**Four-spindle drilling head with a fixed hole pattern**

**Who and why**
- Small-parts shops drill the same four M4 tapping holes one by one. They want all four in one stroke of the bench drill or feed unit they own.

**Work**
- Holes 3.3 mm, up to 12 mm deep in steel, at (±12, 0) and (0, ±8.5) mm; position within 0.1 mm
- Standard 49 mm plain-shank stub drills, reground by the user
- Drill points at least 45 mm beyond the body, to pass fixture clamps
- Per drill: 400 N feed, 0.5 N m. At the drive: 2.2 N m, up to 2,400 rpm
- Drills turn at the host's speed and in its direction

**Host machine**
- Plain quill, 48 mm diameter, at least 40 mm long
- Jacobs taper 6 spindle, beginning 10 to 20 mm beyond the quill's end, up to 0.1 mm off centre
- Works with the drills pointing down

**Handling**
- Pattern set to any angle; holds 20 N m
- The drilling end comes off by hand, without tools, in a minute, and returns within 0.05 mm, one way round only
- It stays on against 300 N of weight and binding drills

**Limits**
- 165 mm across and 320 mm long, ready to drill; 7.5 kg
- 2,000 hours of cutting at full load, among chips and cutting fluid; can be regreased

**Business**
- 120 a year; build cost under €1,500
- We make machine-tool accessories: machining, gear cutting, grinding, sheet metal and assembly in house, with regular suppliers of castings, forgings, mouldings, heat treatment, coatings and standard parts

The designer's answer:

**What the pattern and loads demand**

Neighbouring holes are √(12² + 8.5²) = 14.7 mm apart. Gears, bearings and seals must all fit that pitch. Four drills give 1.6 kN of thrust and 2.0 N m; the drive's 2.2 N m leaves a tenth for losses. The thrust must reach the quill without passing through the host's spindle.

**Getting one drive to four close spindles**

One central gear meshing with all four spindles is shortest, but reverses them. The two radii, 12 and 8.5 mm, would also need different gears to keep one speed. A crank plate turns all four the right way at 1:1, but orbits: 0.1 kg on a 5 mm throw at 251 rad/s shakes with 32 N.

Two gear steps win. A 28-tooth central gear drives two 32-tooth wheels, and each layshaft's 24-tooth pinion drives two 21-tooth spindles: 28/32 × 24/21 = 1, same direction. All are module 0.7, and the splines use the same hob, which helps the cost.

Spindle gears are 16.1 mm over the tips, wider than the pitch. The outer pair's teeth therefore lie on one plane and the inner pair's on another, each 8 mm wide, with an 18 mm pinion spanning both. A tip passes its neighbour's 12.5 mm shaft with 0.4 mm to spare.

At the central mesh each wheel takes 1.1 N m / 9.8 mm = 112 N. With a form factor near 0.35 the root stress is 112/(10 × 0.7 × 0.35) = 46 MPa. The 16MnCr5 is case-hardened for wear.

**Spindles that hold position**

Each 9 mm nose runs in a 13 mm needle cup close to the work, leaving 1.7 mm of steel between cups. A 10 mm nose needs a 14 mm cup and would leave 0.7 mm. The tail runs in a 686 ball bearing 58 mm behind. The point overhangs by 59 mm, so 0.01 mm of needle play becomes about 0.02 mm there.

A plain bronze thrust washer under the 12.5 mm shoulder would see 5.5 MPa at 1.3 m/s, too much for greased bronze. An F8-16M ball thrust bearing takes the feed instead. At 16 mm it too exceeds the pitch, so the seats are staggered by 5.5 mm. A wave washer keeps it closed.

Two M3 set screws hold each drill, and an M3 backing screw levels reground ones by up to 3 mm. This costs less than collets and adds nothing outside the nose. The price is one shank size.

**Where the thrust goes**

The thrust bearings sit in an 18 mm C45 partition screwed behind the spindle housing. Feed pulls the partition away from the housing, so its four M4 screws each carry 400 N, or 400/8.8 = 45 MPa. Tightened to roughly 4 kN, as class 8.8 allows, they keep that joint shut. Thrust then passes through housing, gear case and rear housing to the collar, where the quill's end bears on a shoulder. Over a 48/43 mm ring that is 4.5 MPa. The clamp need not resist feed by friction.

**Body from bar, not castings**

The body is 120 mm round with four flats 115 mm apart. At 120 a year, casting patterns and their machining fixtures add cost without removing the bored seats, so we turn and mill from bar. In steel the gear case alone would weigh 4.5 kg; in 6061 it is 1.5 kg. Partition, nose plate and boss stay in C45 because of their thin webs. Plate and boss are nickel-plated against cutting fluid.

**A joint that opens by hand**

Screws need a tool. A bayonet must turn, which locating pins forbid. Four bought toggle latches pull straight: each has two springs compressed 4 mm at 19 N/mm, about 150 N, so 600 N in all. Feed presses the joint shut and does not load them.

A tapered 90 mm spigot gathers the front section from 3 mm aside. The spline enters next, then two 6 mm pins, one diamond-shaped, in hardened bushes. The pins stand 170° apart, so it fits only one way.

**Drive from an imperfect host**

A driver fits the host's taper and slides 5 mm either way in a floating input shaft. At the far end 5 of its 9 mm of spline stay engaged. The pressure is then 494 N/(12 × 5 × 0.9 mm²) = 9 MPa. The shaft's single 6002 lies in an O-ring with 0.15 mm of radial float, so the two splines centre it. Pointed teeth let the splines find each other. With the drills down, both sockets open upward and keep their paste.

**Clamping at any angle**

One M6 screw closes a slit steel ring over the split collar and a split bush on the quill. At 8 kN and friction 0.1, two sides grip with 2 × 8,000 × 0.1 × 0.024 = 38 N m, before losses in closing the three parts. A small ring screw keeps ring and bush on the head when slack.

**Grease, assembly and service**

O-rings close the joints round the gear space and four lip seals the noses. A nipple feeds the spindle chamber, ports pass grease to the first gears, and a relief valve lets old grease out. There are no cables or hoses.

The spindle unit is dowelled and screwed together first, so its end float can be set on the bench. It then enters the gear case. The central gear follows from the other end, in its cover. On the machine the driver is seated first, and the head, on its stand, is brought up over it and clamped.

**Check against the brief**

- Pattern, speed and direction: met; 1:1.
- Depth and reach: met; 18 mm of flute, 15 after regrinding, for 12 mm holes; points 50 mm beyond the boss against 45.
- Stub drills and regrinding: met, within 3 mm of adjustment.
- Hole position, 0.1 mm: to be tested; play at the point is estimated at 0.03 mm.
- Feed and torque: met at the gear teeth, 46 MPa against a fatigue limit of roughly 400, at the layshaft keys, 419 N/(0.8 × 6 mm²) = 87 MPa against a yield above 300, and at the partition screws. The set screws' grip on the drill shanks is to be tested; losses must be worked out against the 0.2 N m left.
- Quill and taper start: met; 35 mm of quill used, taper start 10 to 20 mm. Taper offset: not yet shown to be met; the collar's loose spigot can take 0.05 mm of the 0.15 mm float, leaving nothing over the host's 0.1 mm offset: the other play must be added up and the float widened to suit; running to be tested.
- Any angle: met. Holding 20 N m: to be tested.
- Off by hand, one way round: met. One minute: to be tested.
- Return within 0.05 mm: pin play is 0.03 mm at the joint; at the points, to be tested. Dirt on the joint face would tilt the drills, so the instructions must call for wiping it first.
- 300 N: met at the latches, with 600 N; the clamp's grip on the quill is to be tested.
- Size: met; 146 mm across the shut latches against 165, 286 mm long against 320. Opening levers reach 112 mm from the centre.
- Mass: estimated at 6 kg, and nearer 6.6 kg when the sections are added up, which meets 7.5 kg; to be weighed.
- 2,000 hours: the thrust bearings give (3,900/435)³ million turns, 5,000 h at 2,400 rpm. Each layshaft bearing carries about 130 N against roughly 0.9 kN, some 2,600 h at 2,100 rpm. Bearings met by calculation; seals and splines to be tested.
- Regreasing: met.
- Cost: not costed; machining, heat treatment and bought parts must be priced against €1,500 before release. Bar stock, one hob and bought latches serve it.

One trade-off remains: each front section drills one pattern.

Only the clamp holds the head on the quill, so it must be supported while slack; otherwise 6.6 kg can drop on a hand. A stand therefore comes in the box: 75 mm of aluminium tube, 100 mm outside and 80 mm inside, that carries the nose plate from the machine's table. The drills reach 61 mm beyond the plate, so their points hang 14 mm clear of the table. The boss measures 79 mm over its corners, so the bore keeps the head from sliding off, yet lets it turn to a new angle. A stainless plate glued to the collar beside the clamp screw warns the user to set the head on the stand before slackening. It must also warn of the latches: once the last one opens, the front section, over 4 kg, drops unless the stand or a hand carries it. The stand is a loose part; the model shows the head alone.

design.py (build123d, millimetres) builds the pieces and their assembly, and ends with product, the parts list, where each made piece names the folder of its shop programs. Its other words: bodies: what moves as one, the first standing still; joins: how the copies of a body hold; joints: a tree, each at 0 in the pose drawn; stops: copies that meet at the end of a range; loops: pins that close a linkage; couples: gears, screws, belts and cables; springs: their two ends; order: each copy with the way it comes from, and how far; show: about six seconds of the product at work; stands: false if it is held, hung or bolted down; mounted: what a wall, door or bench holds; part_of: the larger machine; carries: the load of its use; yearly: how many are made in a year; spec: the ratings, loads, sizes and flows of such a product; drives: what moves each axis; tools: tool points with their payload. Part 1 of 2:

FILE: design.py
"""Four-spindle fixed-pattern drilling head with a latched front section."""

from math import acos, asin, atan2, cos, degrees, hypot, pi, radians, sin, sqrt, tan

from build123d import *


# Fits
LOCATE = 0.04  # H7/g6 spigots; comes off the shaft
EASY = 0.1  # H8/e8 spigots that come apart or share their joint with pins
SNUG = 0.01  # g6 journals and gear seats; the slip fit of an outer ring
TIGHT, SMALL_TIGHT = 0.012, 0.008  # m5 seats of inner rings
PRESS, CUP_PRESS = 0.02, 0.015  # holes that hold a dowel or bush; the N6 seat of a drawn cup
SLIP = 0.02  # F7 holes that slide off a dowel or pin
RING_FLOAT = 0.1  # at each side of outer rings that lie between a lip and a circlip
EDGE = 0.5  # edge breaks and lead-ins
MOUTH = 0.3  # lead-in of small holes and shaft ends
CLEARANCE = {4: 4.5, 5: 5.5, 6: 6.6}
COUNTERBORE = {4: 8, 5: 9.5, 6: 11}
PITCH = {3: 0.5, 4: 0.7, 5: 0.8, 6: 1}
DOWEL_D, DOWEL_L, SHORT_DOWEL_L, DOWEL_IN = 4, 20, 16, 10
CENTRE_D = 2  # 60 degree centre holes of the ground shafts

# Body: a cylinder with four flats, in three sections
BODY_D, BODY_AF = 120, 115
FLAT_TURN = 45  # the flats face the diagonals of the product's frame
Z_REAR, REAR_H, CASE_H, HOUSING_H = 65, 30, 92, 38
Z_JOINT = Z_REAR + REAR_H
Z_SEAM = Z_JOINT + CASE_H
Z_FACE = Z_SEAM + HOUSING_H

# Clamp ring, collar and quill bush
RING_D, RING_BORE, RING_H = 77, 64, 16
LUG_Y, LUG_HEAD, LUG_NUT, LUG_BLEND = 46, 20, 17, 6
CLAMP_SEAT = 12  # from the slit to the screw's head
SLIT = 2
COLLAR_D, COLLAR_SUNK = 66, 4
COLLAR_H = Z_REAR + COLLAR_SUNK
COLLAR_BORE, COLLAR_DEPTH, COLLAR_THROAT = 55, 35, 42  # quill seat 55 H7 x 35
COLLAR_SLIT = 30
COLLAR_SCREW_R, COLLAR_DOWEL_ANGLE = 27, 45
QUILL_D = 48  # the host's quill
RING_SCREW_SEAT, RING_SCREW_L, BUSH_GROOVE_D, BUSH_GROOVE_W = 38, 12, 51.4, 4.6  # through ring and collar into the bush's groove: both stay on when unclamped

# Latched joint: the spigot's cone gathers the front section from 3 aside, then the pins clock it, then they locate it
SPIGOT_D, SPIGOT_LAND, SPIGOT_H = 90, 6, 16
SPIGOT_EASED_D, SPIGOT_TIP_D, SPIGOT_LEAD, SPIGOT_BORE = 89.4, 85, 3, 76
JOINT_PIN_D, JOINT_PIN_IN, JOINT_PIN_OUT, JOINT_PIN_R, JOINT_PIN_ANGLES = 6, 12, 10, 52.5, (45, 215)  # one is offset: it fits one way only
BULLET_L, BULLET_TIP, DIAMOND_LAND, DIAMOND_W = 4, 1.6, 1.5, 5
BUSH_D, BUSH_L, BUSH_MOUTH, PIN_ROOM_D, PIN_ROOM_H = 10, 10, 1, 7, 14  # DIN 179 bush, bore F7

# Both couplings are hardened involute splines, cut with the gears' hob and smeared with MoS2 paste.
# At work the drills point down, so both sockets open upward and keep it
SPLINE_TEETH, SPLINE_SHIFT, SPLINE_D, SPLINE_L, SPLINE_PLAY = 12, 0.3, 9.8, 9, 0.08
SPLINE_NECK_D, INPUT_NECK, DRIVER_NECK, NECK_CORNER = 7, 8, 11, 1  # the hob runs out here
SOCKET_PILOT, SOCKET_D, SOCKET_ROOT_D = 8, 9.9, 10.3
SOCKET_L, CHIP_ROOM = 15, 7  # broached blind; the pilot goes on for the chips
POINTING_R, POINTING_D = 4.5, 3.6  # a countersink in each gap points the teeth's ends, so that they turn each other into phase

# Driver, on the host's spindle
JT6_LARGE, JT6_SMALL, JT6_L = 17.17, 15.85, 25.4  # Jacobs taper 6
HOST_NOSE, DRIVER_SLIDE = 15, 5  # the taper may begin 10 to 20 beyond the quill's end
DRIVER_D, DRIVER_H, DRIVER_BORE_H = 28, 32, 29
Z_DRIVER = COLLAR_DEPTH + HOST_NOSE
DRIVER_TOP = DRIVER_H + DRIVER_NECK + SPLINE_L

# Input: a floating shaft, centred by its two splines, that tilts to take up 0.15 of offset between the host's spindle and the central gear.
# Its one bearing lies in an O-ring, and only keeps it in place
B6002, B6902, B686 = (15, 32, 9, 20.4), (15, 28, 7, 19.2), (6, 13, 5, 8.2)  # bore, outside, width, inner ring; 6002 and 6902 are sealed
INPUT_FLOAT, INPUT_CORD, INPUT_GROOVE_D, INPUT_GROOVE_W = 0.15, 1.5, 34.5, 2  # O-ring 32 x 1.5
INPUT_SEAT_D, CENTRAL_SEAT_D, LAY_SEAT_D = B6002[1] + 2 * INPUT_FLOAT, B6902[1] + SNUG, B686[1] + SNUG
SHAFT_D, SHOULDER_D, SPACER_H = 15, 19, 7
INPUT_COLLAR, INPUT_SEAT, INPUT_BARREL_D, INPUT_BARREL = 3, 12, 14.5, 22
INPUT_RECESS_D, INPUT_RECESS_CORNER = 10.6, 0.8  # behind the socket's teeth: the driver's spline slides on into it
Z_INPUT = Z_DRIVER + DRIVER_H + DRIVER_SLIDE + 1 + INPUT_COLLAR  # the shaft's shoulder
HUB_LIP, LIP_BORE = 2, 27
DRIVER_ROOM_D, DRIVER_ROOM_H = 36, 22
COLLAR_SCREW_SEAT = 27
BORE_CLIP_T, BORE_CLIP_GROOVE = 1.2, 1.3  # DIN 472
BORE_CLIP_D = {32: 33.7, 28: 29.4}

# Gear case and cover
CASE_BORE, CASE_STEP = 72, 29
COVER_D, COVER_FLANGE, COVER_SPIGOT, COVER_H, COVER_HUB_D = 89, 8, 8, 29, 38
COVER_LIP, COVER_LIP_BORE = 4, 25
COVER_SCREW_R, COVER_DOWEL_ANGLE, COVER_DOWEL_HOLE = 40.5, 45, 4.1  # the spigot centres the cover, the dowel only clocks it
SEAL_LEAD = 1.5  # eases the O-rings into the bore
SEAL_GROOVE_D, SEAL_GROOVE_W, CORD = 69, 2.7, 2  # O-ring 69 x 2
Z_COVER = Z_JOINT + CASE_STEP - COVER_FLANGE

# Greasing: 45 g of lithium EP 2 fill a third of the room. Fresh grease enters at the back beside the spindles' gears and bearings,
# passes the partition's ports to the first gears, and air and old grease leave by a relief valve
GREASE_D, GREASE_THREAD, GREASE_TAPPED = 6, 5.5, 8  # M6 x 1 taper
Z_NIPPLE, NIPPLE_ANGLE, NIPPLE_WAY = 197, 90, 37
Z_VENT, VENT_ANGLE, VENT_WAY = 146, 135, 26

# Spindle pattern: a diamond on the boss's axes
LONG_ARM, SHORT_ARM = 12, 8.5
SPINDLES = [(LONG_ARM, 0), (0, SHORT_ARM), (-LONG_ARM, 0), (0, -SHORT_ARM)]

# Gears of one module, 28:32 then 24:21, so 1:1 in all
MODULE, CENTRAL_TEETH, WHEEL_TEETH, PINION_TEETH, SPINDLE_TEETH = 0.7, 28, 32, 24, 21
BACKLASH = 0.05  # off each gear's teeth
FACE1, FACE2 = 10, 8
MESH2 = MODULE * (PINION_TEETH + SPINDLE_TEETH) / 2
NEIGHBOUR = hypot(LONG_ARM, SHORT_ARM)
LAY_OFFSET = sqrt(MESH2**2 - (NEIGHBOUR / 2) ** 2)
LAY_X = LONG_ARM / 2 + LAY_OFFSET * SHORT_ARM / NEIGHBOUR
LAY_Y = SHORT_ARM / 2 + LAY_OFFSET * LONG_ARM / NEIGHBOUR
LAYSHAFTS = [(LAY_X, LAY_Y), (-LAY_X, -LAY_Y)]
LAY_ANGLE = degrees(atan2(LAY_Y, LAY_X))
JOURNAL_D, RELIEF_W, RELIEF_DEEP = 6, 1, 0.2
KEY_W, KEY_DEEP, KEYWAY_TO, LAY_KEY_L = 2, 1.2, 4, 8  # DIN 6885
ECLIP_D, ECLIP_T, ECLIP_GROOVE = 5, 0.7, 0.75  # DIN 6799
PINION_H, PINION_GAP = 18, 1.5  # the pinion spans both planes of spindle teeth, and ends this far under the nose plate
CENTRAL_TAIL, CENTRAL_NECK_D, CENTRAL_NECK = 3, 17, 7
CENTRAL_SPAN = 2 * B6902[2] + SPACER_H
SHAFT_CLIP_D, SHAFT_CLIP_T, SHAFT_CLIP_GROOVE = 14.3, 1, 1.1  # DIN 471
Z_CENTRAL = Z_COVER + COVER_LIP  # the lower bearing's underside
Z_LEVEL1 = Z_CENTRAL + CENTRAL_SPAN + CENTRAL_NECK
LAY_SHOULDER_D, LAY_SHOULDER, LAY_SHANK_D, LAY_SPACER_PLAY, LAY_TAIL = 8, 1.5, 10, 0.2, 2

# Spindle housing, nose plate and boss
RIM, PLATE_PLAY = 1, 0.15
PLATE_H = 10
Z_PLATE = Z_FACE - PLATE_H
RIM_SCREW_R, RIM_SCREW_SUNK = 53, 7.5
RIM_DOWEL_D, RIM_DOWEL_L, RIM_DOWEL_R, RIM_DOWEL_ANGLE, RIM_DOWEL_SUNK = 8, 45, 48, -29, 2.5
PULL_THREAD_D, PULL_THREAD_L = 5, 8  # ISO 8735: the dowels stay in the housing, and their threads draw it off the gear case
PLATE_SCREW_L, PLATE_SCREW_SUNK = 25, 8.5  # hold the plate to the housing from behind
HOUSING_SPIGOT, CHAMBER_L, CHAMBER_W = 6, 64, 38
FACE_RING_D, FACE_GROOVE_H = 76, 1.5  # O-ring 76 x 2
BOSS_W, BOSS_H, BOSS_CORNER = 58, 11, 2
BOSS_SCREW_PITCH, BOSS_SCREW_SUNK, BOSS_DOWEL_Y, BOSS_HOLE = 46, 6.5, 23, 11
BOSS_RING_L, BOSS_RING_W, BOSS_CORD, BOSS_GROOVE_W, BOSS_GROOVE_H = 44.5, 36, 1.5, 2.1, 1.1
PAD_L, PAD_W, PAD_H, PAD_PLAY, PLATE_HOLE = 41, 33, 2, 0.3, 10.5  # the boss reaches into the plate to seat its bearings' whole length
SEAL_D, SEAL_H, SEAL_OVERSIZE, SEAL_POCKET = 13, 3, 0.2, 10

# Partition and layshaft seats
PARTITION_D, PARTITION_H, PARTITION_R, PARTITION_SPREAD = 71, 18, 29, 60
PORT_D, PORT_R, PORT_ANGLE = 6, 21.5, 38  # grease passes from one gear level to the other
Z_DECK = Z_SEAM - HOUSING_SPIGOT  # the partition's upper face
Z_PARTITION = Z_DECK - PARTITION_H
SEAT_LIP, LAY_HOLE, LAY_FLOAT, LAY_RELIEF = 1.5, 11, 0.4, 1
Z_SEAT = Z_PARTITION + SEAT_LIP
Z_LEVEL2 = Z_PLATE - PINION_GAP - PINION_H
Z_LAY = Z_SEAT + B686[2]  # the layshaft's lower shoulder
LAY_SPAN = Z_PLATE - Z_LAY
LAY_SPACER_H = Z_SEAT - Z_LEVEL1 - FACE1

# Spindle bearings, heights from the partition's upper face. The nose runs in a needle cup in the boss and the tail in a 686, 58 apart;
# the drill's point overhangs by 59 and has 0.03 of play
NEEDLE_D, NEEDLE_H, CUP_OVERSIZE, NEEDLE_PLAY = 13, 8, 0.02, 0.01  # HK0908; a drawn cup takes its size from its seat, and each nose is ground to suit its cup
NEEDLE_SEAT_D = NEEDLE_D - CUP_PRESS
# Feed and preload go through an F8-16M: 3.9 kN, 5,000 h of cutting at 435 N and 2,400 rpm. It is wider than the pitch, so neighbours lie on two planes
THRUST_BORE, THRUST_D, THRUST_H, THRUST_WASHER, THRUST_FREE = 8, 16, 5, 1.5, 0.2
THRUST_SEAT_D, THRUST_STAGGER = THRUST_D + LOCATE, THRUST_H + 0.5  # E8: the seat centres the washer, and leaves the guiding to the radial bearings
INNER_FLOOR = -THRUST_WASHER
OUTER_FLOOR = INNER_FLOOR - THRUST_STAGGER
# A wave washer behind the 686 draws the spindle onto its thrust bearing with 35 N. The tail nut is run up until the washer is 0.03 short of flat
WAVE_D, WAVE_BORE, WAVE_T, WAVE_FREE, END_FLOAT = 12.8, 9.6, 0.25, 0.5, 0.03
WEB, SPINDLE_HOLE = 2, 8.8
TAIL_FLOOR = OUTER_FLOOR - WEB
TAIL_BEARING = TAIL_FLOOR - WAVE_T - END_FLOAT - B686[2]
TAIL_D, TAIL_RELIEF_D, TAIL_RELIEF, TAIL_STEP, TAIL_SEAT_END, TAIL_END = 5, 3.8, 1.6, -8, -13.3, -21.5

# Spindles and drills. The teeth are cut on the spindles: the outer pair's on the upper plane, the inner pair's on the lower
NOSE_D, NOSE_OUT = 9, 22
Z_NOSE = Z_FACE + BOSS_H + NOSE_OUT
NOSE_END = Z_NOSE - Z_DECK
SPINDLE_D = 12.5  # backs the thrust washer beyond its balls
INNER_TEETH = Z_LEVEL2 - Z_DECK
NOSE_ROOT = INNER_TEETH + PINION_H
OUTER_TEETH = NOSE_ROOT - FACE2
DRILL_D, DRILL_L, DRILL_FLUTE, DRILL_LEAD = 3.3, 49, 18, 16  # DIN 1897 stub drill, plain shank
DRILL_IN, DRILL_SOCKET = 21, 23
BACKING_L, BACKING_TAPPED = 8, (30, 31)  # the drill stands on a screw that is turned through the socket, and brings a reground one up to 3 forward
SET_SCREW_D, SET_SCREW_L, SET_SCREW_BACK = 3, 2.5, (9.5, 14.5)  # two at 0.5 N m hold 1.1 N m on a plain shank

# Nameplate
NAMEPLATE_W, NAMEPLATE_H, NAMEPLATE_T, Z_NAMEPLATE = 56, 40, 0.5, 123
WARNING_W, WARNING_H, Z_WARNING = 40, 24, 34  # on the collar, beside the clamp screw: "Set the head on its stand before slackening"

# Latch: X across, -Y out from the flat, Z up from the joint. Shut, the bail pulls inboard of the lever's pivot, past centre.
LATCH_T, LEVER_W, LEVER_OUT = 1.2, 20, 15
LEVER_PIVOT, YOKE_PIVOT, HOOK = (8.6, 18), (10.2, 40), (5.3, -3)  # out, up
LATCH_SCREWS, KEEPER_SCREW_X, KEEPER_SCREW_Z = (49, 60), 12.5, -23
KEEPER_T, KEEPER_W, KEEPER_LIP = 1.5, 19, 3.5
BAIL_WIRE, BAIL_X, LATCH_PIN_D = 3, 16, 3
EAR_X = LEVER_W / 2 - 1.5 * LATCH_T - 0.2
BAIL_L = hypot(YOKE_PIVOT[0] - HOOK[0], YOKE_PIVOT[1] - HOOK[1])
BAIL_LEAN = degrees(atan2(YOKE_PIVOT[0] - HOOK[0], YOKE_PIVOT[1] - HOOK[1]))
YOKE_L, SPRING_L, SPRING_D, SPRING_WIRE, SPRING_TURNS = 36, 20, 7, 1.3, 7
SPRING_FREE, BAIL_BEND = 24, 3  # 19 N/mm, so 75 N from each spring when shut
BAIL_TRAVEL = BAIL_L - BAIL_BEND - YOKE_L - LATCH_T  # unhooked, the springs draw the bail in until its bends meet the yoke's feet

ON = (Align.CENTER, Align.CENTER, Align.MIN)


def polar(radius, angle):
    return radius * cos(radians(angle)), radius * sin(radians(angle))


def circle_of(radius, count, first=0):
    return [polar(radius, first + 360 / count * k) for k in range(count)]


COLLAR_SCREWS = circle_of(COLLAR_SCREW_R, 4)
COLLAR_DOWEL = [polar(COLLAR_SCREW_R, COLLAR_DOWEL_ANGLE)]
COLLAR_THREADS = circle_of(COLLAR_SCREW_R, 4, FLAT_TURN)  # the same holes, from the collar's slits
COLLAR_PIN = [polar(COLLAR_SCREW_R, COLLAR_DOWEL_ANGLE + FLAT_TURN)]
JOINT_PINS = [polar(JOINT_PIN_R, angle) for angle in JOINT_PIN_ANGLES]
COVER_SCREWS = circle_of(COVER_SCREW_R, 4)
COVER_DOWEL = [polar(COVER_SCREW_R, COVER_DOWEL_ANGLE)]
RIM_SCREWS = circle_of(RIM_SCREW_R, 4, FLAT_TURN)
RIM_DOWELS = circle_of(RIM_DOWEL_R, 2, RIM_DOWEL_ANGLE)
PLATE_SCREWS = circle_of(RIM_DOWEL_R, 2, RIM_DOWEL_ANGLE + 90)
BOSS_SCREWS = circle_of(BOSS_SCREW_PITCH / sqrt(2), 4, 45)
BOSS_DOWELS = circle_of(BOSS_DOWEL_Y, 2, 90)
PARTITION_SCREWS = [*circle_of(PARTITION_R, 2, LAY_ANGLE + PARTITION_SPREAD), *circle_of(PARTITION_R, 2, LAY_ANGLE - PARTITION_SPREAD)]
PARTITION_DOWELS = circle_of(PARTITION_R, 2, LAY_ANGLE + 90)
PORTS = circle_of(PORT_R, 2, LAY_ANGLE + PORT_ANGLE)
THRUST_SEATS = [(SPINDLES[1::2], INNER_FLOOR), (SPINDLES[::2], OUTER_FLOOR)]
FLATS = (0, 90, 180, 270)  # a latch on each

# Depths of blind holes: thread or ream, and drill
TAPPED = {3: (8, 10), 4: (10, 12.5), 5: (14, 17)}
DOWEL_HOLE, JOINT_PIN_HOLE, RIM_DOWEL_HOLE = (10.5, 12), (12.5, 14), (10.5, 12)
KEEPER_TAPPED = (8.5, 11)
BOSS_TAPPED, BOSS_DOWEL_HOLE = (6.8, 8.2), (5.5, 7)  # blind, in the nose plate


def turned(points):
    """The half section of a round piece, from (diameter, z) corners."""
    with BuildSketch(Plane.XZ) as section:
        Polygon(*[(d / 2, z) for d, z in points], align=None)
    return section.sketch


def drilled(d, depth, core=None, core_depth=None, mouth=MOUTH):
    """A blind hole down from z = 0: chamfer, thread or reamed length, and the drill's length and 140 degree point."""
    core, core_depth = core or d, core_depth or depth
    steps = [(d, -depth), (core, -depth)] if core_depth > depth else []
    with BuildPart(mode=Mode.PRIVATE) as hole:
        revolve(turned([(0, 0), (d + 2 * mouth, 0), (d, -mouth), *steps, (core, -core_depth), (0, -core_depth - core / 2 * tan(radians(20)))]), Axis.Z)
    return hole.part


def tapped(d, depths=None):
    thread, drill = depths or TAPPED[d]
    return drilled(d, thread, d - PITCH[d], drill, 0.1)


def reamed(d, depths):
    return drilled(d, depths[0], round(d) - 0.2, depths[1])


def centre_hole():
    with BuildPart(mode=Mode.PRIVATE) as hole:
        revolve(turned([(0, 0), (CENTRE_D, 0), (0, -CENTRE_D / 2 / tan(radians(30)))]), Axis.Z)
    return hole.part


def stepped(*corners):
    """A through hole or seat from its (diameter, z) corners."""
    with BuildPart(mode=Mode.PRIVATE) as hole:
        revolve(turned([(0, corners[0][1]), *corners, (0, corners[-1][1])]), Axis.Z)
    return hole.part


def lead_in(d, z, way, size=MOUTH):
    """The two corners of a hole's chamfered mouth at z, running in along way."""
    return [(d + 2 * size, z), (d, z + way * size)]


def top(points, z):
    return [Pos(x, y, z) for x, y in points]


def bottom(points, z):
    return [Pos(x, y, z) * Rot(180, 0, 0) for x, y in points]


def on_flat(angle, x, z, out=0):
    """A place on one of the four flats, its Z pointing outward."""
    return Rot(0, 0, angle) * Pos(x, -BODY_AF / 2 - out, z) * Rot(90, 0, 0)


NIPPLE_AT = on_flat(NIPPLE_ANGLE, 0, Z_NIPPLE - Z_SEAM)
VENT_AT = on_flat(VENT_ANGLE, 0, Z_VENT - Z_JOINT, (BODY_D - BODY_AF) / 2)
RING_SCREW_AT = Pos(0, RING_SCREW_SEAT, RING_H / 2) * Rot(-90, 0, 0)
COLLAR_HOLE_AT = Rot(0, 0, FLAT_TURN) * Pos(0, RING_BORE / 2, RING_H / 2) * Rot(-90, 0, 0)


def grease_way(length):
    core = GREASE_D - PITCH[GREASE_D]
    return stepped((core, -length), (core, -GREASE_TAPPED), (GREASE_D, -GREASE_TAPPED), (GREASE_D, 1))


def body_outline(inset=0):
    with BuildSketch() as outline:
        Circle(BODY_D / 2 - inset)
        Rectangle(BODY_AF - 2 * inset, BODY_AF - 2 * inset, mode=Mode.INTERSECT)
    return outline.sketch


def gear_outline(teeth, shift=0, thinner=BACKLASH, tip_d=None, crown_d=None):
    """Involute teeth of 20 degrees with round roots, the first tooth on +X. Stub teeth end at tip_d, and may be rounded over to crown_d."""
    pitch = MODULE * teeth / 2
    base, middle = pitch * cos(radians(20)), pitch + shift * MODULE
    tip, root = tip_d / 2 if tip_d else middle + MODULE, middle - 1.25 * MODULE
    thickness = MODULE * (pi / 2 + 2 * shift * tan(radians(20))) - thinner
    involute = lambda r: tan(acos(base / r)) - acos(base / r)
    half = lambda r: degrees(thickness / (2 * pitch) + involute(pitch) - involute(r))
    step = 360 / teeth
    with BuildSketch() as outline:
        with BuildLine():
            for k in range(teeth):
                at = k * step
                for side in (-1, 1):
                    ThreePointArc(*[polar(r, at + side * half(r)) for r in (base, middle, tip)])
                ThreePointArc(polar(tip, at - half(tip)), polar(crown_d / 2 if crown_d else tip, at), polar(tip, at + half(tip)))
                ThreePointArc(polar(base, at + half(base)), polar(root, at + step / 2), polar(base, at + step - half(base)))
        make_face()
    return outline.sketch


def socket_outline():
    """The spline's socket, its roots rounded for the quench."""
    with BuildSketch() as outline:
        add(gear_outline(SPLINE_TEETH, SPLINE_SHIFT, BACKLASH - SPLINE_PLAY, SOCKET_D, SOCKET_ROOT_D))
        Circle(SOCKET_PILOT / 2)
    return outline.sketch


SPLINE_GAPS = circle_of(POINTING_R, SPLINE_TEETH, 180 / SPLINE_TEETH)
SOCKET_GAPS = circle_of(POINTING_R, SPLINE_TEETH)


def pointing():
    with BuildPart(mode=Mode.PRIVATE) as cone:
        revolve(turned([(0, 0), (POINTING_D, 0), (0, -POINTING_D / 2)]), Axis.Z)
    return cone.part


def spline():
    """Teeth down from their pointed ends at z = 0."""
    with BuildPart(mode=Mode.PRIVATE) as teeth:
        extrude(gear_outline(SPLINE_TEETH, SPLINE_SHIFT, tip_d=SPLINE_D), SPLINE_L, dir=(0, 0, -1))
        with Locations(*SPLINE_GAPS):
            add(pointing(), mode=Mode.SUBTRACT)
    return teeth.part


def spline_socket():
    """The room for a spline, down from z = 0."""
    with BuildPart(mode=Mode.PRIVATE) as socket:
        extrude(socket_outline(), SOCKET_L, dir=(0, 0, -1))
        add(drilled(SOCKET_PILOT, SOCKET_L + CHIP_ROOM))
        with Locations(*SOCKET_GAPS):
            add(pointing())
    return socket.part


def keyseat(z, length):
    """The outline of a key's pocket on the +X side of a 6 mm journal, at its floor."""
    with BuildSketch(Plane.YZ.offset(JOURNAL_D / 2 - KEY_DEEP)) as pocket:
        with Locations((0, z)):
            SlotOverall(length, KEY_W, rotation=90)
    return pocket.sketch


def keyed_bore(height):
    with BuildPart(mode=Mode.PRIVATE) as bore:
        add(stepped(*lead_in(JOURNAL_D, 0, 1), *lead_in(JOURNAL_D, height, -1)[::-1]))
        Box(KEYWAY_TO, KEY_W, height, align=(Align.MIN, Align.CENTER, Align.MIN))
    return bore.part


# Half sections of the turned pieces, (diameter, z) from the bottom up


def groove(d, floor, z0, z1):
    return [(d, z0), (floor, z0), (floor, z1), (d, z1)]


def start(d, z, size=EDGE):
    """An outside edge, broken, where a diameter begins."""
    return [(d - 2 * size, z), (d, z + size)]


def finish(d, z, size=EDGE):
    """An outside edge, broken, where a diameter ends."""
    return [(d, z - size), (d - 2 * size, z)]


def run_out(d, z, size=EDGE):
    """A bore's chamfered upper mouth."""
    return lead_in(d, z, -1, size)[::-1]


def neck(z, length):
    """A spline's neck, from the face at z to the teeth."""
    return [(SPLINE_NECK_D + 2 * NECK_CORNER, z), (SPLINE_NECK_D, z + NECK_CORNER), (SPLINE_NECK_D, z + length)]


def round_piece(outside, inside):
    """The half section between an outside and an inside line."""
    return turned([*outside, *inside[::-1]])


BUSH_OUTSIDE = [*start(COLLAR_BORE - LOCATE, 0), *finish(COLLAR_BORE - LOCATE, COLLAR_DEPTH)]
BUSH_INSIDE = [*lead_in(QUILL_D, 0, 1, 1), *run_out(QUILL_D, COLLAR_DEPTH, MOUTH)]
BUSH_GROOVE = (BUSH_GROOVE_D, (RING_H - BUSH_GROOVE_W) / 2, (RING_H + BUSH_GROOVE_W) / 2)

COLLAR_OUTSIDE = [*start(RING_BORE - LOCATE, 0), (RING_BORE - LOCATE, RING_H), *start(COLLAR_D - EASY, RING_H, MOUTH), *finish(COLLAR_D - EASY, COLLAR_H)]
COLLAR_INSIDE = [*lead_in(COLLAR_BORE, 0, 1, EDGE), (COLLAR_BORE, COLLAR_DEPTH), *lead_in(COLLAR_THROAT, COLLAR_DEPTH, 1, EDGE), *run_out(COLLAR_THROAT, COLLAR_H)]

REAR_SEAT = Z_INPUT - Z_REAR
REAR_LIP, REAR_FLOOR, REAR_TOP = REAR_SEAT + B6002[2] + RING_FLOAT, REAR_SEAT + B6002[2] + HUB_LIP, REAR_H + SPIGOT_H
REAR_OUTSIDE = [*start(BODY_D, 0), *finish(BODY_D, REAR_H), (SPIGOT_D - EASY, REAR_H), (SPIGOT_D - EASY, REAR_H + SPIGOT_LAND), (SPIGOT_EASED_D, REAR_TOP - SPIGOT_LEAD), (SPIGOT_TIP_D, REAR_TOP)]
REAR_BORE = [*lead_in(COLLAR_D, 0, 1, EDGE), (COLLAR_D, COLLAR_SUNK), *lead_in(DRIVER_ROOM_D, COLLAR_SUNK, 1, EDGE), (DRIVER_ROOM_D, DRIVER_ROOM_H), *lead_in(INPUT_SEAT_D, DRIVER_ROOM_H, 1, EDGE),
             (INPUT_SEAT_D, REAR_LIP), (LIP_BORE, REAR_LIP)]
REAR_RECESS = [*run_out(LIP_BORE, REAR_FLOOR, MOUTH), (SPIGOT_BORE, REAR_FLOOR), *run_out(SPIGOT_BORE, REAR_TOP)]
REAR_CLIP_GROOVE = (BORE_CLIP_D[32], REAR_SEAT - RING_FLOAT - BORE_CLIP_GROOVE, REAR_SEAT - RING_FLOAT)
REAR_RING_GROOVE = (INPUT_GROOVE_D, REAR_SEAT + (B6002[2] - INPUT_GROOVE_W) / 2, REAR_SEAT + (B6002[2] + INPUT_GROOVE_W) / 2)

INPUT_TOP = INPUT_BARREL + INPUT_NECK + SPLINE_L
INPUT_OUTSIDE = [*start(SHOULDER_D, -INPUT_COLLAR, MOUTH), (SHOULDER_D, 0), (SHAFT_D + TIGHT, 0), (SHAFT_D + TIGHT, INPUT_SEAT), (INPUT_BARREL_D, INPUT_SEAT + 1), *finish(INPUT_BARREL_D, INPUT_BARREL)]
INPUT_GROOVES = [(SHAFT_D - 2 * RELIEF_DEEP, 0, RELIEF_W), (SHAFT_CLIP_D, B6002[2], B6002[2] + SHAFT_CLIP_GROOVE)]
INPUT_RECESS = (INPUT_RECESS_D, SOCKET_L - INPUT_COLLAR, SOCKET_L + CHIP_ROOM - INPUT_COLLAR)

DRIVER_OUTSIDE = [*start(DRIVER_D, 0, 1), *finish(DRIVER_D, DRIVER_H, 1)]
DRIVER_INSIDE = [*lead_in(JT6_LARGE, 0, 1, EDGE), (JT6_SMALL, EDGE + JT6_L), (JT6_SMALL, DRIVER_BORE_H)]
DRIVER_RELIEF, RELIEF_CORNER = (JT6_SMALL + 1.6, EDGE + JT6_L, DRIVER_BORE_H), 0.8

SPACER_OUTSIDE = [*start(SHOULDER_D, 0, MOUTH), *finish(SHOULDER_D, SPACER_H, MOUTH)]
SPACER_INSIDE = [*lead_in(SHAFT_D + 0.1, 0, 1), *run_out(SHAFT_D + 0.1, SPACER_H, MOUTH)]
LAY_SPACER_OUTSIDE = [(LAY_SHOULDER_D, 0), (LAY_SHOULDER_D, LAY_SPACER_H - LAY_SPACER_PLAY)]
LAY_SPACER_INSIDE = [(JOURNAL_D + 0.1, 0), (JOURNAL_D + 0.1, LAY_SPACER_H - LAY_SPACER_PLAY)]

CASE_OUTSIDE = [*start(BODY_D, 0), *finish(BODY_D, CASE_H, MOUTH)]
CASE_INSIDE = [*lead_in(SPIGOT_D, 0, 1, EDGE), (SPIGOT_D, CASE_STEP), (CASE_BORE + 1.2, CASE_STEP), (CASE_BORE, CASE_STEP + SEAL_LEAD), (CASE_BORE, CASE_H - SEAL_LEAD), (CASE_BORE + 1.2, CASE_H)]

COVER_OUTSIDE = [*start(COVER_D, 0), *finish(COVER_D, COVER_FLANGE), (CASE_BORE - LOCATE, COVER_FLANGE), *finish(CASE_BORE - LOCATE, COVER_FLANGE + COVER_SPIGOT),
                 (COVER_HUB_D, COVER_FLANGE + COVER_SPIGOT), *finish(COVER_HUB_D, COVER_H)]
COVER_INSIDE = [*lead_in(COVER_LIP_BORE, 0, 1), (COVER_LIP_BORE, COVER_LIP - RING_FLOAT), (CENTRAL_SEAT_D, COVER_LIP - RING_FLOAT), *run_out(CENTRAL_SEAT_D, COVER_H)]
COVER_SEAL_Z = COVER_FLANGE + COVER_SPIGOT / 2
COVER_SEAL_GROOVE = (SEAL_GROOVE_D, COVER_SEAL_Z - SEAL_GROOVE_W / 2, COVER_SEAL_Z + SEAL_GROOVE_W / 2)
COVER_CLIP_GROOVE = (BORE_CLIP_D[28], COVER_LIP + CENTRAL_SPAN + RING_FLOAT, COVER_LIP + CENTRAL_SPAN + RING_FLOAT + BORE_CLIP_GROOVE)

CENTRAL_TEETH_Z = CENTRAL_SPAN + CENTRAL_NECK
CENTRAL_OUTSIDE = [*start(SHAFT_D + TIGHT, -CENTRAL_TAIL), (SHAFT_D + TIGHT, CENTRAL_SPAN), (CENTRAL_NECK_D, CENTRAL_SPAN), (CENTRAL_NECK_D, CENTRAL_TEETH_Z)]
CENTRAL_GROOVES = [(SHAFT_CLIP_D, -SHAFT_CLIP_GROOVE, 0), (SHAFT_D - 2 * RELIEF_DEEP, CENTRAL_SPAN - RELIEF_W, CENTRAL_SPAN)]

LAY_GEAR_Z = -B686[2] - LAY_SPACER_H - FACE1
LAY_TEETH_Z = Z_LEVEL2 - Z_LAY
LAY_LOWER = [*start(JOURNAL_D - SNUG, LAY_GEAR_Z - LAY_TAIL, MOUTH), (JOURNAL_D - SNUG, -B686[2] - 1), (JOURNAL_D + SMALL_TIGHT, -B686[2] - 1), (JOURNAL_D + SMALL_TIGHT, 0),
             (LAY_SHOULDER_D, 0), (LAY_SHOULDER_D, LAY_SHOULDER), *start(LAY_SHANK_D, LAY_SHOULDER, MOUTH), (LAY_SHANK_D, LAY_TEETH_Z - 1), (LAY_SHANK_D + 2, LAY_TEETH_Z)]
LAY_UPPER = [(LAY_SHOULDER_D, LAY_TEETH_Z + PINION_H), (LAY_SHOULDER_D, LAY_SPAN), (JOURNAL_D + SMALL_TIGHT, LAY_SPAN), *finish(JOURNAL_D + SMALL_TIGHT, LAY_SPAN + B686[2], MOUTH)]
LAY_GROOVES = [(ECLIP_D, LAY_GEAR_Z - ECLIP_GROOVE, LAY_GEAR_Z), (JOURNAL_D - 2 * RELIEF_DEEP, -RELIEF_W, 0), (JOURNAL_D - 2 * RELIEF_DEEP, LAY_SPAN, LAY_SPAN + RELIEF_W)]

SPINDLE_TAIL = [*start(TAIL_D, TAIL_END, 0.6), (TAIL_D, TAIL_SEAT_END), *start(JOURNAL_D + SMALL_TIGHT, TAIL_SEAT_END, MOUTH), (JOURNAL_D + SMALL_TIGHT, TAIL_STEP), *start(THRUST_BORE - SNUG, TAIL_STEP, MOUTH)]
SPINDLE_NOSE = [(SPINDLE_D, NOSE_ROOT), (NOSE_D, NOSE_ROOT), *finish(NOSE_D, NOSE_END)]
SPINDLE_GROOVES = [(TAIL_RELIEF_D, TAIL_SEAT_END - TAIL_RELIEF, TAIL_SEAT_END), (NOSE_D - 2 * RELIEF_DEEP, NOSE_ROOT, NOSE_ROOT + RELIEF_W)]


def thrust_shoulder(floor):
    """The ground seat runs right up to the shoulder, so that the shaft washer is centred over its whole bore."""
    return [(THRUST_BORE - SNUG, floor + THRUST_H), (SPINDLE_D, floor + THRUST_H)]


HOUSING_OUTSIDE = [*start(CASE_BORE - EASY, -HOUSING_SPIGOT), (CASE_BORE - EASY, 0), *start(BODY_D, 0, MOUTH), (BODY_D, HOUSING_H)]
HOUSING_SEAL_GROOVE = (SEAL_GROOVE_D, -HOUSING_SPIGOT + 1.5, -HOUSING_SPIGOT + 1.5 + SEAL_GROOVE_W)
HOUSING_FLOOR = HOUSING_H - PLATE_H

PARTITION_OUTSIDE = [*start(PARTITION_D, 0), *finish(PARTITION_D, PARTITION_H)]


def solid_piece(outside):
    return round_piece(outside, [(0, outside[0][1]), (0, outside[-1][1])])


def outside_groove(floor, z0, z1):
    return turned(groove(floor + 6, floor, z0, z1))


def inside_groove(floor, z0, z1):
    return turned(groove(floor - 6, floor, z0, z1))


# Made pieces


def ring_outline():
    with BuildSketch() as plan:
        Circle(RING_D / 2)
        with Locations((-LUG_HEAD, 0)):
            Rectangle(LUG_HEAD + LUG_NUT, LUG_Y + RING_H / 2, align=(Align.MIN, Align.MAX))
        fillet(plan.vertices().filter_by(lambda v: -LUG_Y < v.Y < -RING_BORE / 4), LUG_BLEND)
    return plan.sketch


def make_clamp_ring():
    with BuildPart() as ring:
        extrude(ring_outline(), RING_H, dir=(0, 0, 1))
        with BuildSketch(Plane.YZ):
            with Locations((-LUG_Y, RING_H / 2)):
                Rectangle(RING_H, RING_H, align=(Align.MAX, Align.CENTER))
                Circle(RING_H / 2, mode=Mode.SUBTRACT)
        extrude(amount=RING_D / 2, both=True, mode=Mode.SUBTRACT)
        add(stepped(*lead_in(RING_BORE, 0, 1, MOUTH), *run_out(RING_BORE, RING_H, MOUTH)), mode=Mode.SUBTRACT)
        with Locations(Pos(0, -LUG_Y, RING_H / 2) * Rot(0, 90, 0)):
            add(stepped((COUNTERBORE[6], -LUG_HEAD), (COUNTERBORE[6], -CLAMP_SEAT), (CLEARANCE[6], -CLAMP_SEAT), (CLEARANCE[6], 0), (6, 0), (6, LUG_NUT)), mode=Mode.SUBTRACT)
        Box(SLIT, RING_D, RING_H, align=(Align.CENTER, Align.MAX, Align.MIN), mode=Mode.SUBTRACT)
        with Locations(RING_SCREW_AT):
            add(stepped((4, -RING_SCREW_L), (4, 0), (COUNTERBORE[4], 0), (COUNTERBORE[4], 1)), mode=Mode.SUBTRACT)
    return ring.part


def make_quill_bush():
    with BuildPart() as bush:
        revolve(round_piece(BUSH_OUTSIDE, BUSH_INSIDE), Axis.Z)
        revolve(outside_groove(*BUSH_GROOVE), Axis.Z, mode=Mode.SUBTRACT)
        Box(SLIT, COLLAR_BORE, COLLAR_DEPTH, align=(Align.CENTER, Align.MAX, Align.MIN), mode=Mode.SUBTRACT)
    return bush.part


def make_collar():
    with BuildPart() as collar:
        revolve(round_piece(COLLAR_OUTSIDE, COLLAR_INSIDE), Axis.Z)
        Box(2 * COLLAR_D, SLIT, COLLAR_SLIT, align=ON, mode=Mode.SUBTRACT)
        with Locations(*top(COLLAR_THREADS, COLLAR_H)):
            add(tapped(5), mode=Mode.SUBTRACT)
        with Locations(*top(COLLAR_PIN, COLLAR_H)):
            add(reamed(DOWEL_D - PRESS, DOWEL_HOLE), mode=Mode.SUBTRACT)
        with Locations(COLLAR_HOLE_AT):
            Cylinder(CLEARANCE[4] / 2, RING_SCREW_L, mode=Mode.SUBTRACT)
    return collar.part


def make_rear_housing():
    with BuildPart() as rear:
        revolve(round_piece(REAR_OUTSIDE, REAR_BORE + REAR_RECESS), Axis.Z)
        for cut in (REAR_CLIP_GROOVE, REAR_RING_GROOVE):
            revolve(inside_groove(*cut), Axis.Z, mode=Mode.SUBTRACT)
        Box(BODY_AF, BODY_AF, REAR_TOP, align=ON, mode=Mode.INTERSECT)
        with Locations(*top(COLLAR_SCREWS, REAR_FLOOR)):
            CounterBoreHole(CLEARANCE[5] / 2, COUNTERBORE[5] / 2, REAR_FLOOR - COLLAR_SCREW_SEAT)
        with Locations(*bottom(COLLAR_DOWEL, COLLAR_SUNK)):
            add(reamed(DOWEL_D, DOWEL_HOLE), mode=Mode.SUBTRACT)
        with Locations(*top(JOINT_PINS, REAR_H)):
            add(reamed(JOINT_PIN_D - PRESS, JOINT_PIN_HOLE), mode=Mode.SUBTRACT)
        with Locations(*[on_flat(angle, x, REAR_H + KEEPER_SCREW_Z) for angle in FLATS for x in (-KEEPER_SCREW_X, KEEPER_SCREW_X)]):
            add(tapped(4, KEEPER_TAPPED), mode=Mode.SUBTRACT)
    return rear.part


def make_input_shaft():
    with BuildPart() as shaft:
        revolve(solid_piece(INPUT_OUTSIDE + neck(INPUT_BARREL, INPUT_NECK)), Axis.Z)
        for cut in INPUT_GROOVES:
            revolve(outside_groove(*cut), Axis.Z, mode=Mode.SUBTRACT)
        with Locations((0, 0, INPUT_TOP)):
            add(spline())
            add(centre_hole(), mode=Mode.SUBTRACT)
        with Locations(*bottom([(0, 0)], -INPUT_COLLAR)):
            add(spline_socket(), mode=Mode.SUBTRACT)
        revolve(inside_groove(*INPUT_RECESS), Axis.Z, mode=Mode.SUBTRACT)
        chamfer(shaft.edges().filter_by(GeomType.CIRCLE).filter_by(lambda e: abs(2 * e.radius - INPUT_RECESS_D) < 0.01).sort_by(Axis.Z)[-1], INPUT_RECESS_CORNER)
    return shaft.part


def make_driver():
    with BuildPart() as driver:
        revolve(solid_piece(DRIVER_OUTSIDE + neck(DRIVER_H, DRIVER_NECK)), Axis.Z)
        add(stepped(*DRIVER_INSIDE), mode=Mode.SUBTRACT)
        revolve(inside_groove(*DRIVER_RELIEF), Axis.Z, mode=Mode.SUBTRACT)
        chamfer(driver.edges().filter_by(GeomType.CIRCLE).filter_by(lambda e: abs(2 * e.radius - DRIVER_RELIEF[0]) < 0.01).sort_by(Axis.Z)[-1], RELIEF_CORNER)
        with Locations((0, 0, DRIVER_TOP)):
            add(spline())
    return driver.part


def make_bearing_spacer():
    with BuildPart() as spacer:
        revolve(round_piece(SPACER_OUTSIDE, SPACER_INSIDE), Axis.Z)
    return spacer.part


def make_gear_case():
    with BuildPart() as case:
        revolve(round_piece(CASE_OUTSIDE, CASE_INSIDE), Axis.Z)
        Box(BODY_AF, BODY_AF, CASE_H, align=ON, mode=Mode.INTERSECT)
        with Locations(*top(RIM_SCREWS, CASE_H)):
            add(tapped(5), mode=Mode.SUBTRACT)
        with Locations(*top(RIM_DOWELS, CASE_H)):
            add(reamed(RIM_DOWEL_D + SLIP, RIM_DOWEL_HOLE), mode=Mode.SUBTRACT)
        with Locations(*bottom(JOINT_PINS, 0)):
            add(drilled(BUSH_D - PRESS, BUSH_L, PIN_ROOM_D, PIN_ROOM_H), mode=Mode.SUBTRACT)
        with Locations(*bottom(COVER_SCREWS, CASE_STEP)):
            add(tapped(4), mode=Mode.SUBTRACT)
        with Locations(*bottom(COVER_DOWEL, CASE_STEP)):
            add(reamed(DOWEL_D - PRESS, DOWEL_HOLE), mode=Mode.SUBTRACT)
        with Locations(*[on_flat(angle, 0, z) for angle in FLATS for z in LATCH_SCREWS]):
            add(tapped(3), mode=Mode.SUBTRACT)
        with Locations(VENT_AT):
            add(grease_way(VENT_WAY), mode=Mode.SUBTRACT)
    return case.part


def make_gear_cover():
    with BuildPart() as cover:
        revolve(round_piece(COVER_OUTSIDE, COVER_INSIDE), Axis.Z)
        revolve(outside_groove(*COVER_SEAL_GROOVE), Axis.Z, mode=Mode.SUBTRACT)
        revolve(inside_groove(*COVER_CLIP_GROOVE), Axis.Z, mode=Mode.SUBTRACT)
        with Locations(*COVER_SCREWS):
            Hole(CLEARANCE[4] / 2)
        with Locations(*COVER_DOWEL):
            add(stepped((COVER_DOWEL_HOLE, 0), *run_out(COVER_DOWEL_HOLE, COVER_FLANGE, MOUTH)), mode=Mode.SUBTRACT)
    return cover.part


def make_central_gear():
    with BuildPart() as gear:
        revolve(solid_piece(CENTRAL_OUTSIDE), Axis.Z)
        for cut in CENTRAL_GROOVES:
            revolve(outside_groove(*cut), Axis.Z, mode=Mode.SUBTRACT)
        extrude(Pos(0, 0, CENTRAL_TEETH_Z) * gear_outline(CENTRAL_TEETH), FACE1, dir=(0, 0, 1))
        with Locations(*bottom([(0, 0)], -CENTRAL_TAIL)):
            add(spline_socket(), mode=Mode.SUBTRACT)
    return gear.part


def make_layshaft():
    with BuildPart() as shaft:
        revolve(solid_piece(LAY_LOWER), Axis.Z)
        extrude(Pos(0, 0, LAY_TEETH_Z) * gear_outline(PINION_TEETH), PINION_H, dir=(0, 0, 1))
        revolve(solid_piece(LAY_UPPER), Axis.Z)
        for cut in LAY_GROOVES:
            revolve(outside_groove(*cut), Axis.Z, mode=Mode.SUBTRACT)
        extrude(keyseat(LAY_GEAR_Z + FACE1 / 2, LAY_KEY_L), KEY_W, mode=Mode.SUBTRACT)
        with Locations(*bottom([(0, 0)], LAY_GEAR_Z - LAY_TAIL), (0, 0, LAY_SPAN + B686[2])):
            add(centre_hole(), mode=Mode.SUBTRACT)
    return shaft.part


def make_layshaft_gear():
    with BuildPart() as gear:
        extrude(gear_outline(WHEEL_TEETH), FACE1, dir=(0, 0, 1))
        add(keyed_bore(FACE1), mode=Mode.SUBTRACT)
    return gear.part


def make_layshaft_spacer():
    with BuildPart() as spacer:
        revolve(round_piece(LAY_SPACER_OUTSIDE, LAY_SPACER_INSIDE), Axis.Z)
    return spacer.part


def geared_spindle(floor, teeth_z):
    """A spindle whose thrust bearing lies on that floor, and whose teeth begin at that height."""
    tapped_to, drilled_to = BACKING_TAPPED
    with BuildPart() as spindle:
        revolve(solid_piece(SPINDLE_TAIL + thrust_shoulder(floor) + SPINDLE_NOSE), Axis.Z)
        for cut in SPINDLE_GROOVES:
            revolve(outside_groove(*cut), Axis.Z, mode=Mode.SUBTRACT)
        extrude(Pos(0, 0, teeth_z) * gear_outline(SPINDLE_TEETH), FACE2, dir=(0, 0, 1))
        with Locations(*bottom([(0, 0)], TAIL_END)):
            add(centre_hole(), mode=Mode.SUBTRACT)
        with Locations((0, 0, NOSE_END)):
            add(drilled(DRILL_D, DRILL_SOCKET), mode=Mode.SUBTRACT)
            add(tapped(SET_SCREW_D, (tapped_to, drilled_to)), mode=Mode.SUBTRACT)
        with Locations(*[Pos(0, 0, NOSE_END - back) * Rot(0, 90, 0) for back in SET_SCREW_BACK]):
            Cylinder(SET_SCREW_D / 2, NOSE_D, align=ON, mode=Mode.SUBTRACT)
    return spindle.part


def make_spindle():
    return geared_spindle(OUTER_FLOOR, OUTER_TEETH)


def make_inner_spindle():
    return geared_spindle(INNER_FLOOR, INNER_TEETH)


def make_partition():
    tail_seat = PARTITION_H + TAIL_FLOOR
    with BuildPart() as partition:
        revolve(solid_piece(PARTITION_OUTSIDE), Axis.Z)
        with Locations(*SPINDLES):
            add(stepped(*lead_in(LAY_SEAT_D, 0, 1), (LAY_SEAT_D, tail_seat), (SPINDLE_HOLE, tail_seat), (SPINDLE_HOLE, PARTITION_H)), mode=Mode.SUBTRACT)
        for places, floor in THRUST_SEATS:
            with Locations(*top(places, PARTITION_H)):
                add(stepped((THRUST_SEAT_D, floor), *run_out(THRUST_SEAT_D, 0, MOUTH)), mode=Mode.SUBTRACT)
        with Locations(*LAYSHAFTS):
            add(stepped((LAY_HOLE, 0), (LAY_HOLE, SEAT_LIP), (LAY_SEAT_D, SEAT_LIP), *run_out(LAY_SEAT_D, PARTITION_H, MOUTH)), mode=Mode.SUBTRACT)
        with Locations(*PARTITION_SCREWS):
            Hole(CLEARANCE[4] / 2)
        with Locations(*PARTITION_DOWELS):
            add(stepped((DOWEL_D + SNUG, 0), *run_out(DOWEL_D + SNUG, PARTITION_H, MOUTH)), mode=Mode.SUBTRACT)
        with Locations(*PORTS):
            Hole(PORT_D / 2)
    return partition.part


def make_spindle_housing():
    with BuildPart() as housing:
        revolve(solid_piece(HOUSING_OUTSIDE), Axis.Z)
        revolve(outside_groove(*HOUSING_SEAL_GROOVE), Axis.Z, mode=Mode.SUBTRACT)
        Box(BODY_AF, BODY_AF, 2 * HOUSING_H, mode=Mode.INTERSECT)
        extrude(Pos(0, 0, HOUSING_FLOOR) * body_outline(RIM), PLATE_H, dir=(0, 0, 1), mode=Mode.SUBTRACT)
        with BuildSketch():
            SlotOverall(CHAMBER_L, CHAMBER_W, rotation=LAY_ANGLE)
        extrude(amount=HOUSING_H, both=True, mode=Mode.SUBTRACT)
        with BuildSketch(Plane.XY.offset(HOUSING_FLOOR)):
            Circle((FACE_RING_D + CORD + SEAL_GROOVE_W) / 2)
            Circle((FACE_RING_D + CORD - SEAL_GROOVE_W) / 2, mode=Mode.SUBTRACT)
        extrude(amount=-FACE_GROOVE_H, mode=Mode.SUBTRACT)
        with Locations(*RIM_SCREWS):
            Hole(CLEARANCE[5] / 2)
        with Locations(*RIM_DOWELS):
            add(stepped(*lead_in(RIM_DOWEL_D - PRESS, 0, 1), *run_out(RIM_DOWEL_D - PRESS, HOUSING_FLOOR, MOUTH)), mode=Mode.SUBTRACT)
        with Locations(*bottom(PLATE_SCREWS, 0)):
            CounterBoreHole(CLEARANCE[4] / 2, COUNTERBORE[4] / 2, PLATE_SCREW_SUNK)
        with Locations(NIPPLE_AT):
            add(grease_way(NIPPLE_WAY), mode=Mode.SUBTRACT)
        with Locations(*bottom(PARTITION_SCREWS, -HOUSING_SPIGOT)):
            add(tapped(4), mode=Mode.SUBTRACT)
        with Locations(*bottom(PARTITION_DOWELS, -HOUSING_SPIGOT)):
            add(reamed(DOWEL_D - PRESS, DOWEL_HOLE), mode=Mode.SUBTRACT)
    return housing.part


def pad_outline(play=0):
    with BuildSketch() as plan:
        SlotOverall(PAD_L + 2 * play, PAD_W + 2 * play)
    return plan.sketch


def make_nose_plate():
    lay_depth = B686[2] + LAY_FLOAT
    with BuildPart() as plate:
        extrude(body_outline(RIM + PLATE_PLAY), PLATE_H, dir=(0, 0, 1))
        chamfer(plate.edges().group_by(Axis.Z)[0] + plate.edges().group_by(Axis.Z)[-1], MOUTH)
        extrude(Pos(0, 0, PLATE_H) * pad_outline(PAD_PLAY), PAD_H + PAD_PLAY, dir=(0, 0, -1), mode=Mode.SUBTRACT)
        with Locations(*SPINDLES):
            add(stepped(*lead_in(PLATE_HOLE, 0, 1), (PLATE_HOLE, PLATE_H)), mode=Mode.SUBTRACT)
        with Locations(*LAYSHAFTS):
            add(stepped(*lead_in(LAY_SEAT_D, 0, 1), (LAY_SEAT_D, lay_depth), (LAY_HOLE, lay_depth), (LAY_HOLE, lay_depth + LAY_RELIEF)), mode=Mode.SUBTRACT)
        with Locations(*top(RIM_SCREWS, PLATE_H)):
            CounterBoreHole(CLEARANCE[5] / 2, COUNTERBORE[5] / 2, RIM_SCREW_SUNK)
        with Locations(*RIM_DOWELS):
            add(stepped(*lead_in(RIM_DOWEL_D + SLIP, 0, 1), *run_out(RIM_DOWEL_D + SLIP, PLATE_H, MOUTH)), mode=Mode.SUBTRACT)
        with Locations(*top(BOSS_DOWELS, PLATE_H)):
            add(reamed(DOWEL_D - PRESS, BOSS_DOWEL_HOLE), mode=Mode.SUBTRACT)
        with Locations(*top(BOSS_SCREWS, PLATE_H), *bottom(PLATE_SCREWS, 0)):
            add(tapped(4, BOSS_TAPPED), mode=Mode.SUBTRACT)
    return plate.part


def boss_outline():
    with BuildSketch() as plan:
        Rectangle(BOSS_W, BOSS_W)
        chamfer(plan.vertices(), BOSS_CORNER)
    return plan.sketch

def make_boss():
    with BuildPart() as boss:
        extrude(boss_outline(), BOSS_H, dir=(0, 0, 1))
        chamfer(boss.edges().group_by(Axis.Z)[-1], MOUTH)
        extrude(pad_outline(), PAD_H, dir=(0, 0, -1))
        with Locations(*SPINDLES):
            add(stepped(*lead_in(NEEDLE_SEAT_D, -PAD_H, 1), (NEEDLE_SEAT_D, SEAL_POCKET), (BOSS_HOLE, SEAL_POCKET), (BOSS_HOLE, BOSS_H)), mode=Mode.SUBTRACT)
        with BuildSketch():
            SlotOverall(BOSS_RING_L + BOSS_GROOVE_W, BOSS_RING_W + BOSS_GROOVE_W)
            SlotOverall(BOSS_RING_L - BOSS_GROOVE_W, BOSS_RING_W - BOSS_GROOVE_W, mode=Mode.SUBTRACT)
        extrude(amount=BOSS_GROOVE_H, mode=Mode.SUBTRACT)
        with Locations(*top(BOSS_SCREWS, BOSS_H)):
            CounterBoreHole(CLEARANCE[4] / 2, COUNTERBORE[4] / 2, BOSS_SCREW_SUNK)
        with Locations(*BOSS_DOWELS):
            add(stepped(*lead_in(DOWEL_D + SNUG, 0, 1), (DOWEL_D + SNUG, BOSS_H)), mode=Mode.SUBTRACT)
    return boss.part


def curved_plate(radius, width, height):
    """A thin plate bent to a round face, its middle on +X."""
    arc = degrees(width / (radius + NAMEPLATE_T / 2))
    with BuildPart() as plate:
        with BuildSketch(Plane.XZ.rotated((0, 0, -arc / 2))):
            with Locations((radius, 0)):
                Rectangle(NAMEPLATE_T, height, align=Align.MIN)
        revolve(axis=Axis.Z, revolution_arc=arc)
    return plate.part


def make_nameplate():
    return curved_plate(BODY_D / 2, NAMEPLATE_W, NAMEPLATE_H)


def make_warning_plate():
    return curved_plate((COLLAR_D - EASY) / 2, WARNING_W, WARNING_H)


# Bought pieces


def make_tube(bore, outside, height):
    with BuildPart() as tube:
        Cylinder(outside / 2, height, align=ON)
        Hole(bore / 2)
    return tube.part


def ball_track(bore, outside, width, play=0):
    with BuildPart(mode=Mode.PRIVATE) as track:
        with Locations((0, 0, width / 2)):
            Torus((bore + outside) / 4, 0.15 * (outside - bore) + play)
    return track.part


def make_inner_ring(bore, outside, width, shoulder):
    with BuildPart() as ring:
        add(make_tube(bore, shoulder, width))
        add(ball_track(bore, outside, width, SNUG), mode=Mode.SUBTRACT)
    return ring.part


def make_outer_ring(bore, outside, width, shoulder):
    """With its shields, and its balls drawn as one ring."""
    with BuildPart() as ring:
        revolve(round_piece([*start(outside, 0, MOUTH), *finish(outside, width, MOUTH)], [(shoulder + 0.5, 0), (shoulder + 0.5, width)]), Axis.Z)
        add(ball_track(bore, outside, width))
    return ring.part


def make_cap_screw(d, length):
    head, key = {4: (7, 3), 5: (8.5, 4), 6: (10, 5)}[d]
    with BuildPart() as screw:
        revolve(solid_piece([*start(d, -length, 0.12 * d), (d, 0), (head, 0), *finish(head, d, 0.08 * d)]), Axis.Z)
        with BuildSketch(Plane.XY.offset(d)):
            RegularPolygon(key / 2, 6, major_radius=False)
        extrude(amount=-0.55 * d, mode=Mode.SUBTRACT)
    return screw.part


def make_button_screw(d, length):
    head, height, key = {3: (5.7, 1.65, 2), 4: (7.6, 2.2, 2.5)}[d]
    with BuildPart() as screw:
        with BuildSketch(Plane.XZ):
            with BuildLine():
                Polyline((0.22 * head, height), (0, height), (0, -length), (0.38 * d, -length), (d / 2, 0.12 * d - length), (d / 2, 0), (head / 2, 0), (head / 2, 0.15 * height))
                RadiusArc((head / 2, 0.15 * height), (0.22 * head, height), -0.6 * head)
            make_face()
        revolve(axis=Axis.Z)
        with BuildSketch(Plane.XY.offset(height)):
            RegularPolygon(key / 2, 6, major_radius=False)
        extrude(amount=-0.6 * height, mode=Mode.SUBTRACT)
    return screw.part


def make_set_screw(length):
    with BuildPart() as screw:
        revolve(solid_piece([*start(SET_SCREW_D, -length, 0.36), (SET_SCREW_D, 0)]), Axis.Z)
        with BuildSketch():
            RegularPolygon(1.5 / 2, 6, major_radius=False)
        extrude(amount=-1.2, mode=Mode.SUBTRACT)
    return screw.part


def make_dowel(d, length):
    with BuildPart() as dowel:
        Cylinder(d / 2, length, align=ON)
        chamfer(dowel.edges().filter_by(GeomType.CIRCLE), d / 10)
    return dowel.part


def make_rim_dowel():
    with BuildPart() as dowel:
        add(make_dowel(RIM_DOWEL_D, RIM_DOWEL_L))
        with Locations((0, 0, RIM_DOWEL_L)):
            add(drilled(PULL_THREAD_D, PULL_THREAD_L), mode=Mode.SUBTRACT)
    return dowel.part


def make_joint_pin():
    """A bullet-nosed pin, m6 in the housing and g6 where it stands out; z = 0 is the joint face."""
    r, nose, shoulder = JOINT_PIN_D / 2, (JOINT_PIN_D - SNUG) / 2, JOINT_PIN_OUT - BULLET_L
    with BuildPart() as pin:
        with BuildSketch(Plane.XZ):
            with BuildLine():
                Polyline((BULLET_TIP / 2, JOINT_PIN_OUT), (0, JOINT_PIN_OUT), (0, -JOINT_PIN_IN), (r - EDGE, -JOINT_PIN_IN), (r, EDGE - JOINT_PIN_IN), (r, 0), (nose, 0), (nose, shoulder))
                TangentArc((nose, shoulder), (BULLET_TIP / 2, JOINT_PIN_OUT), tangent=(0, 1))
            make_face()
        revolve(axis=Axis.Z)
    return pin.part


def make_diamond_pin():
    """The same, relieved along X, so that the two pins don't fight over their distance."""
    r = JOINT_PIN_D / 2
    with BuildPart() as pin:
        add(make_joint_pin())
        with BuildSketch():
            Circle(JOINT_PIN_D)
            Polygon((DIAMOND_W / 2, 0), (DIAMOND_LAND / 2, r), (-DIAMOND_LAND / 2, r), (-DIAMOND_W / 2, 0), (-DIAMOND_LAND / 2, -r), (DIAMOND_LAND / 2, -r), align=None, mode=Mode.SUBTRACT)
            Rectangle(DIAMOND_LAND, 2 * JOINT_PIN_D, mode=Mode.SUBTRACT)
        extrude(amount=JOINT_PIN_OUT, mode=Mode.SUBTRACT)
    return pin.part


def make_joint_bush():
    bore = JOINT_PIN_D + SLIP
    with BuildPart() as bush:
        revolve(round_piece([(BUSH_D, 0), *finish(BUSH_D, BUSH_L)], [*lead_in(bore, 0, 1, BUSH_MOUTH), (bore, BUSH_L)]), Axis.Z)
    return bush.part


def make_thrust_race():
    """The ring of caged balls, and the shaft washer on it."""
    balls, outside = THRUST_H - 2 * THRUST_WASHER, THRUST_D - THRUST_FREE
    with BuildPart() as race:
        with Locations((0, 0, balls)):
            add(make_tube(THRUST_BORE, outside, THRUST_WASHER))
        add(make_tube(THRUST_BORE + balls / 2, outside - balls / 2, balls))
    return race.part


def make_key(length):
    with BuildPart() as key:
        extrude(keyseat(0, length), KEY_W)
    return key.part


def make_e_clip():
    with BuildPart() as clip:
        with BuildSketch():
            Circle(11 / 2)
            Circle(ECLIP_D / 2, mode=Mode.SUBTRACT)
            Rectangle(11, 4.1, align=(Align.MIN, Align.CENTER), mode=Mode.SUBTRACT)
        extrude(amount=ECLIP_T)
    return clip.part


def make_circlip(groove_d, band, lug, thickness):
    """A retaining ring in its groove; band and lug reach inward when negative."""
    with BuildPart() as clip:
        with BuildSketch():
            Circle(max(groove_d / 2, groove_d / 2 + band))
            Circle(min(groove_d / 2, groove_d / 2 + band), mode=Mode.SUBTRACT)
            eyes = [polar(groove_d / 2 + lug * 0.55, side * degrees(1.6 * abs(lug) / groove_d + 0.1)) for side in (-1, 1)]
            with Locations(*eyes):
                Circle(abs(lug) * 0.45)
            Polygon((0, 0), (2 * eyes[0][0], 2 * eyes[0][1]), (2 * eyes[1][0], 2 * eyes[1][1]), align=None, mode=Mode.SUBTRACT)
            with Locations(*eyes):
                Circle(abs(lug) * 0.44)
                Circle(abs(lug) * 0.2, mode=Mode.SUBTRACT)
        extrude(amount=thickness)
    return clip.part
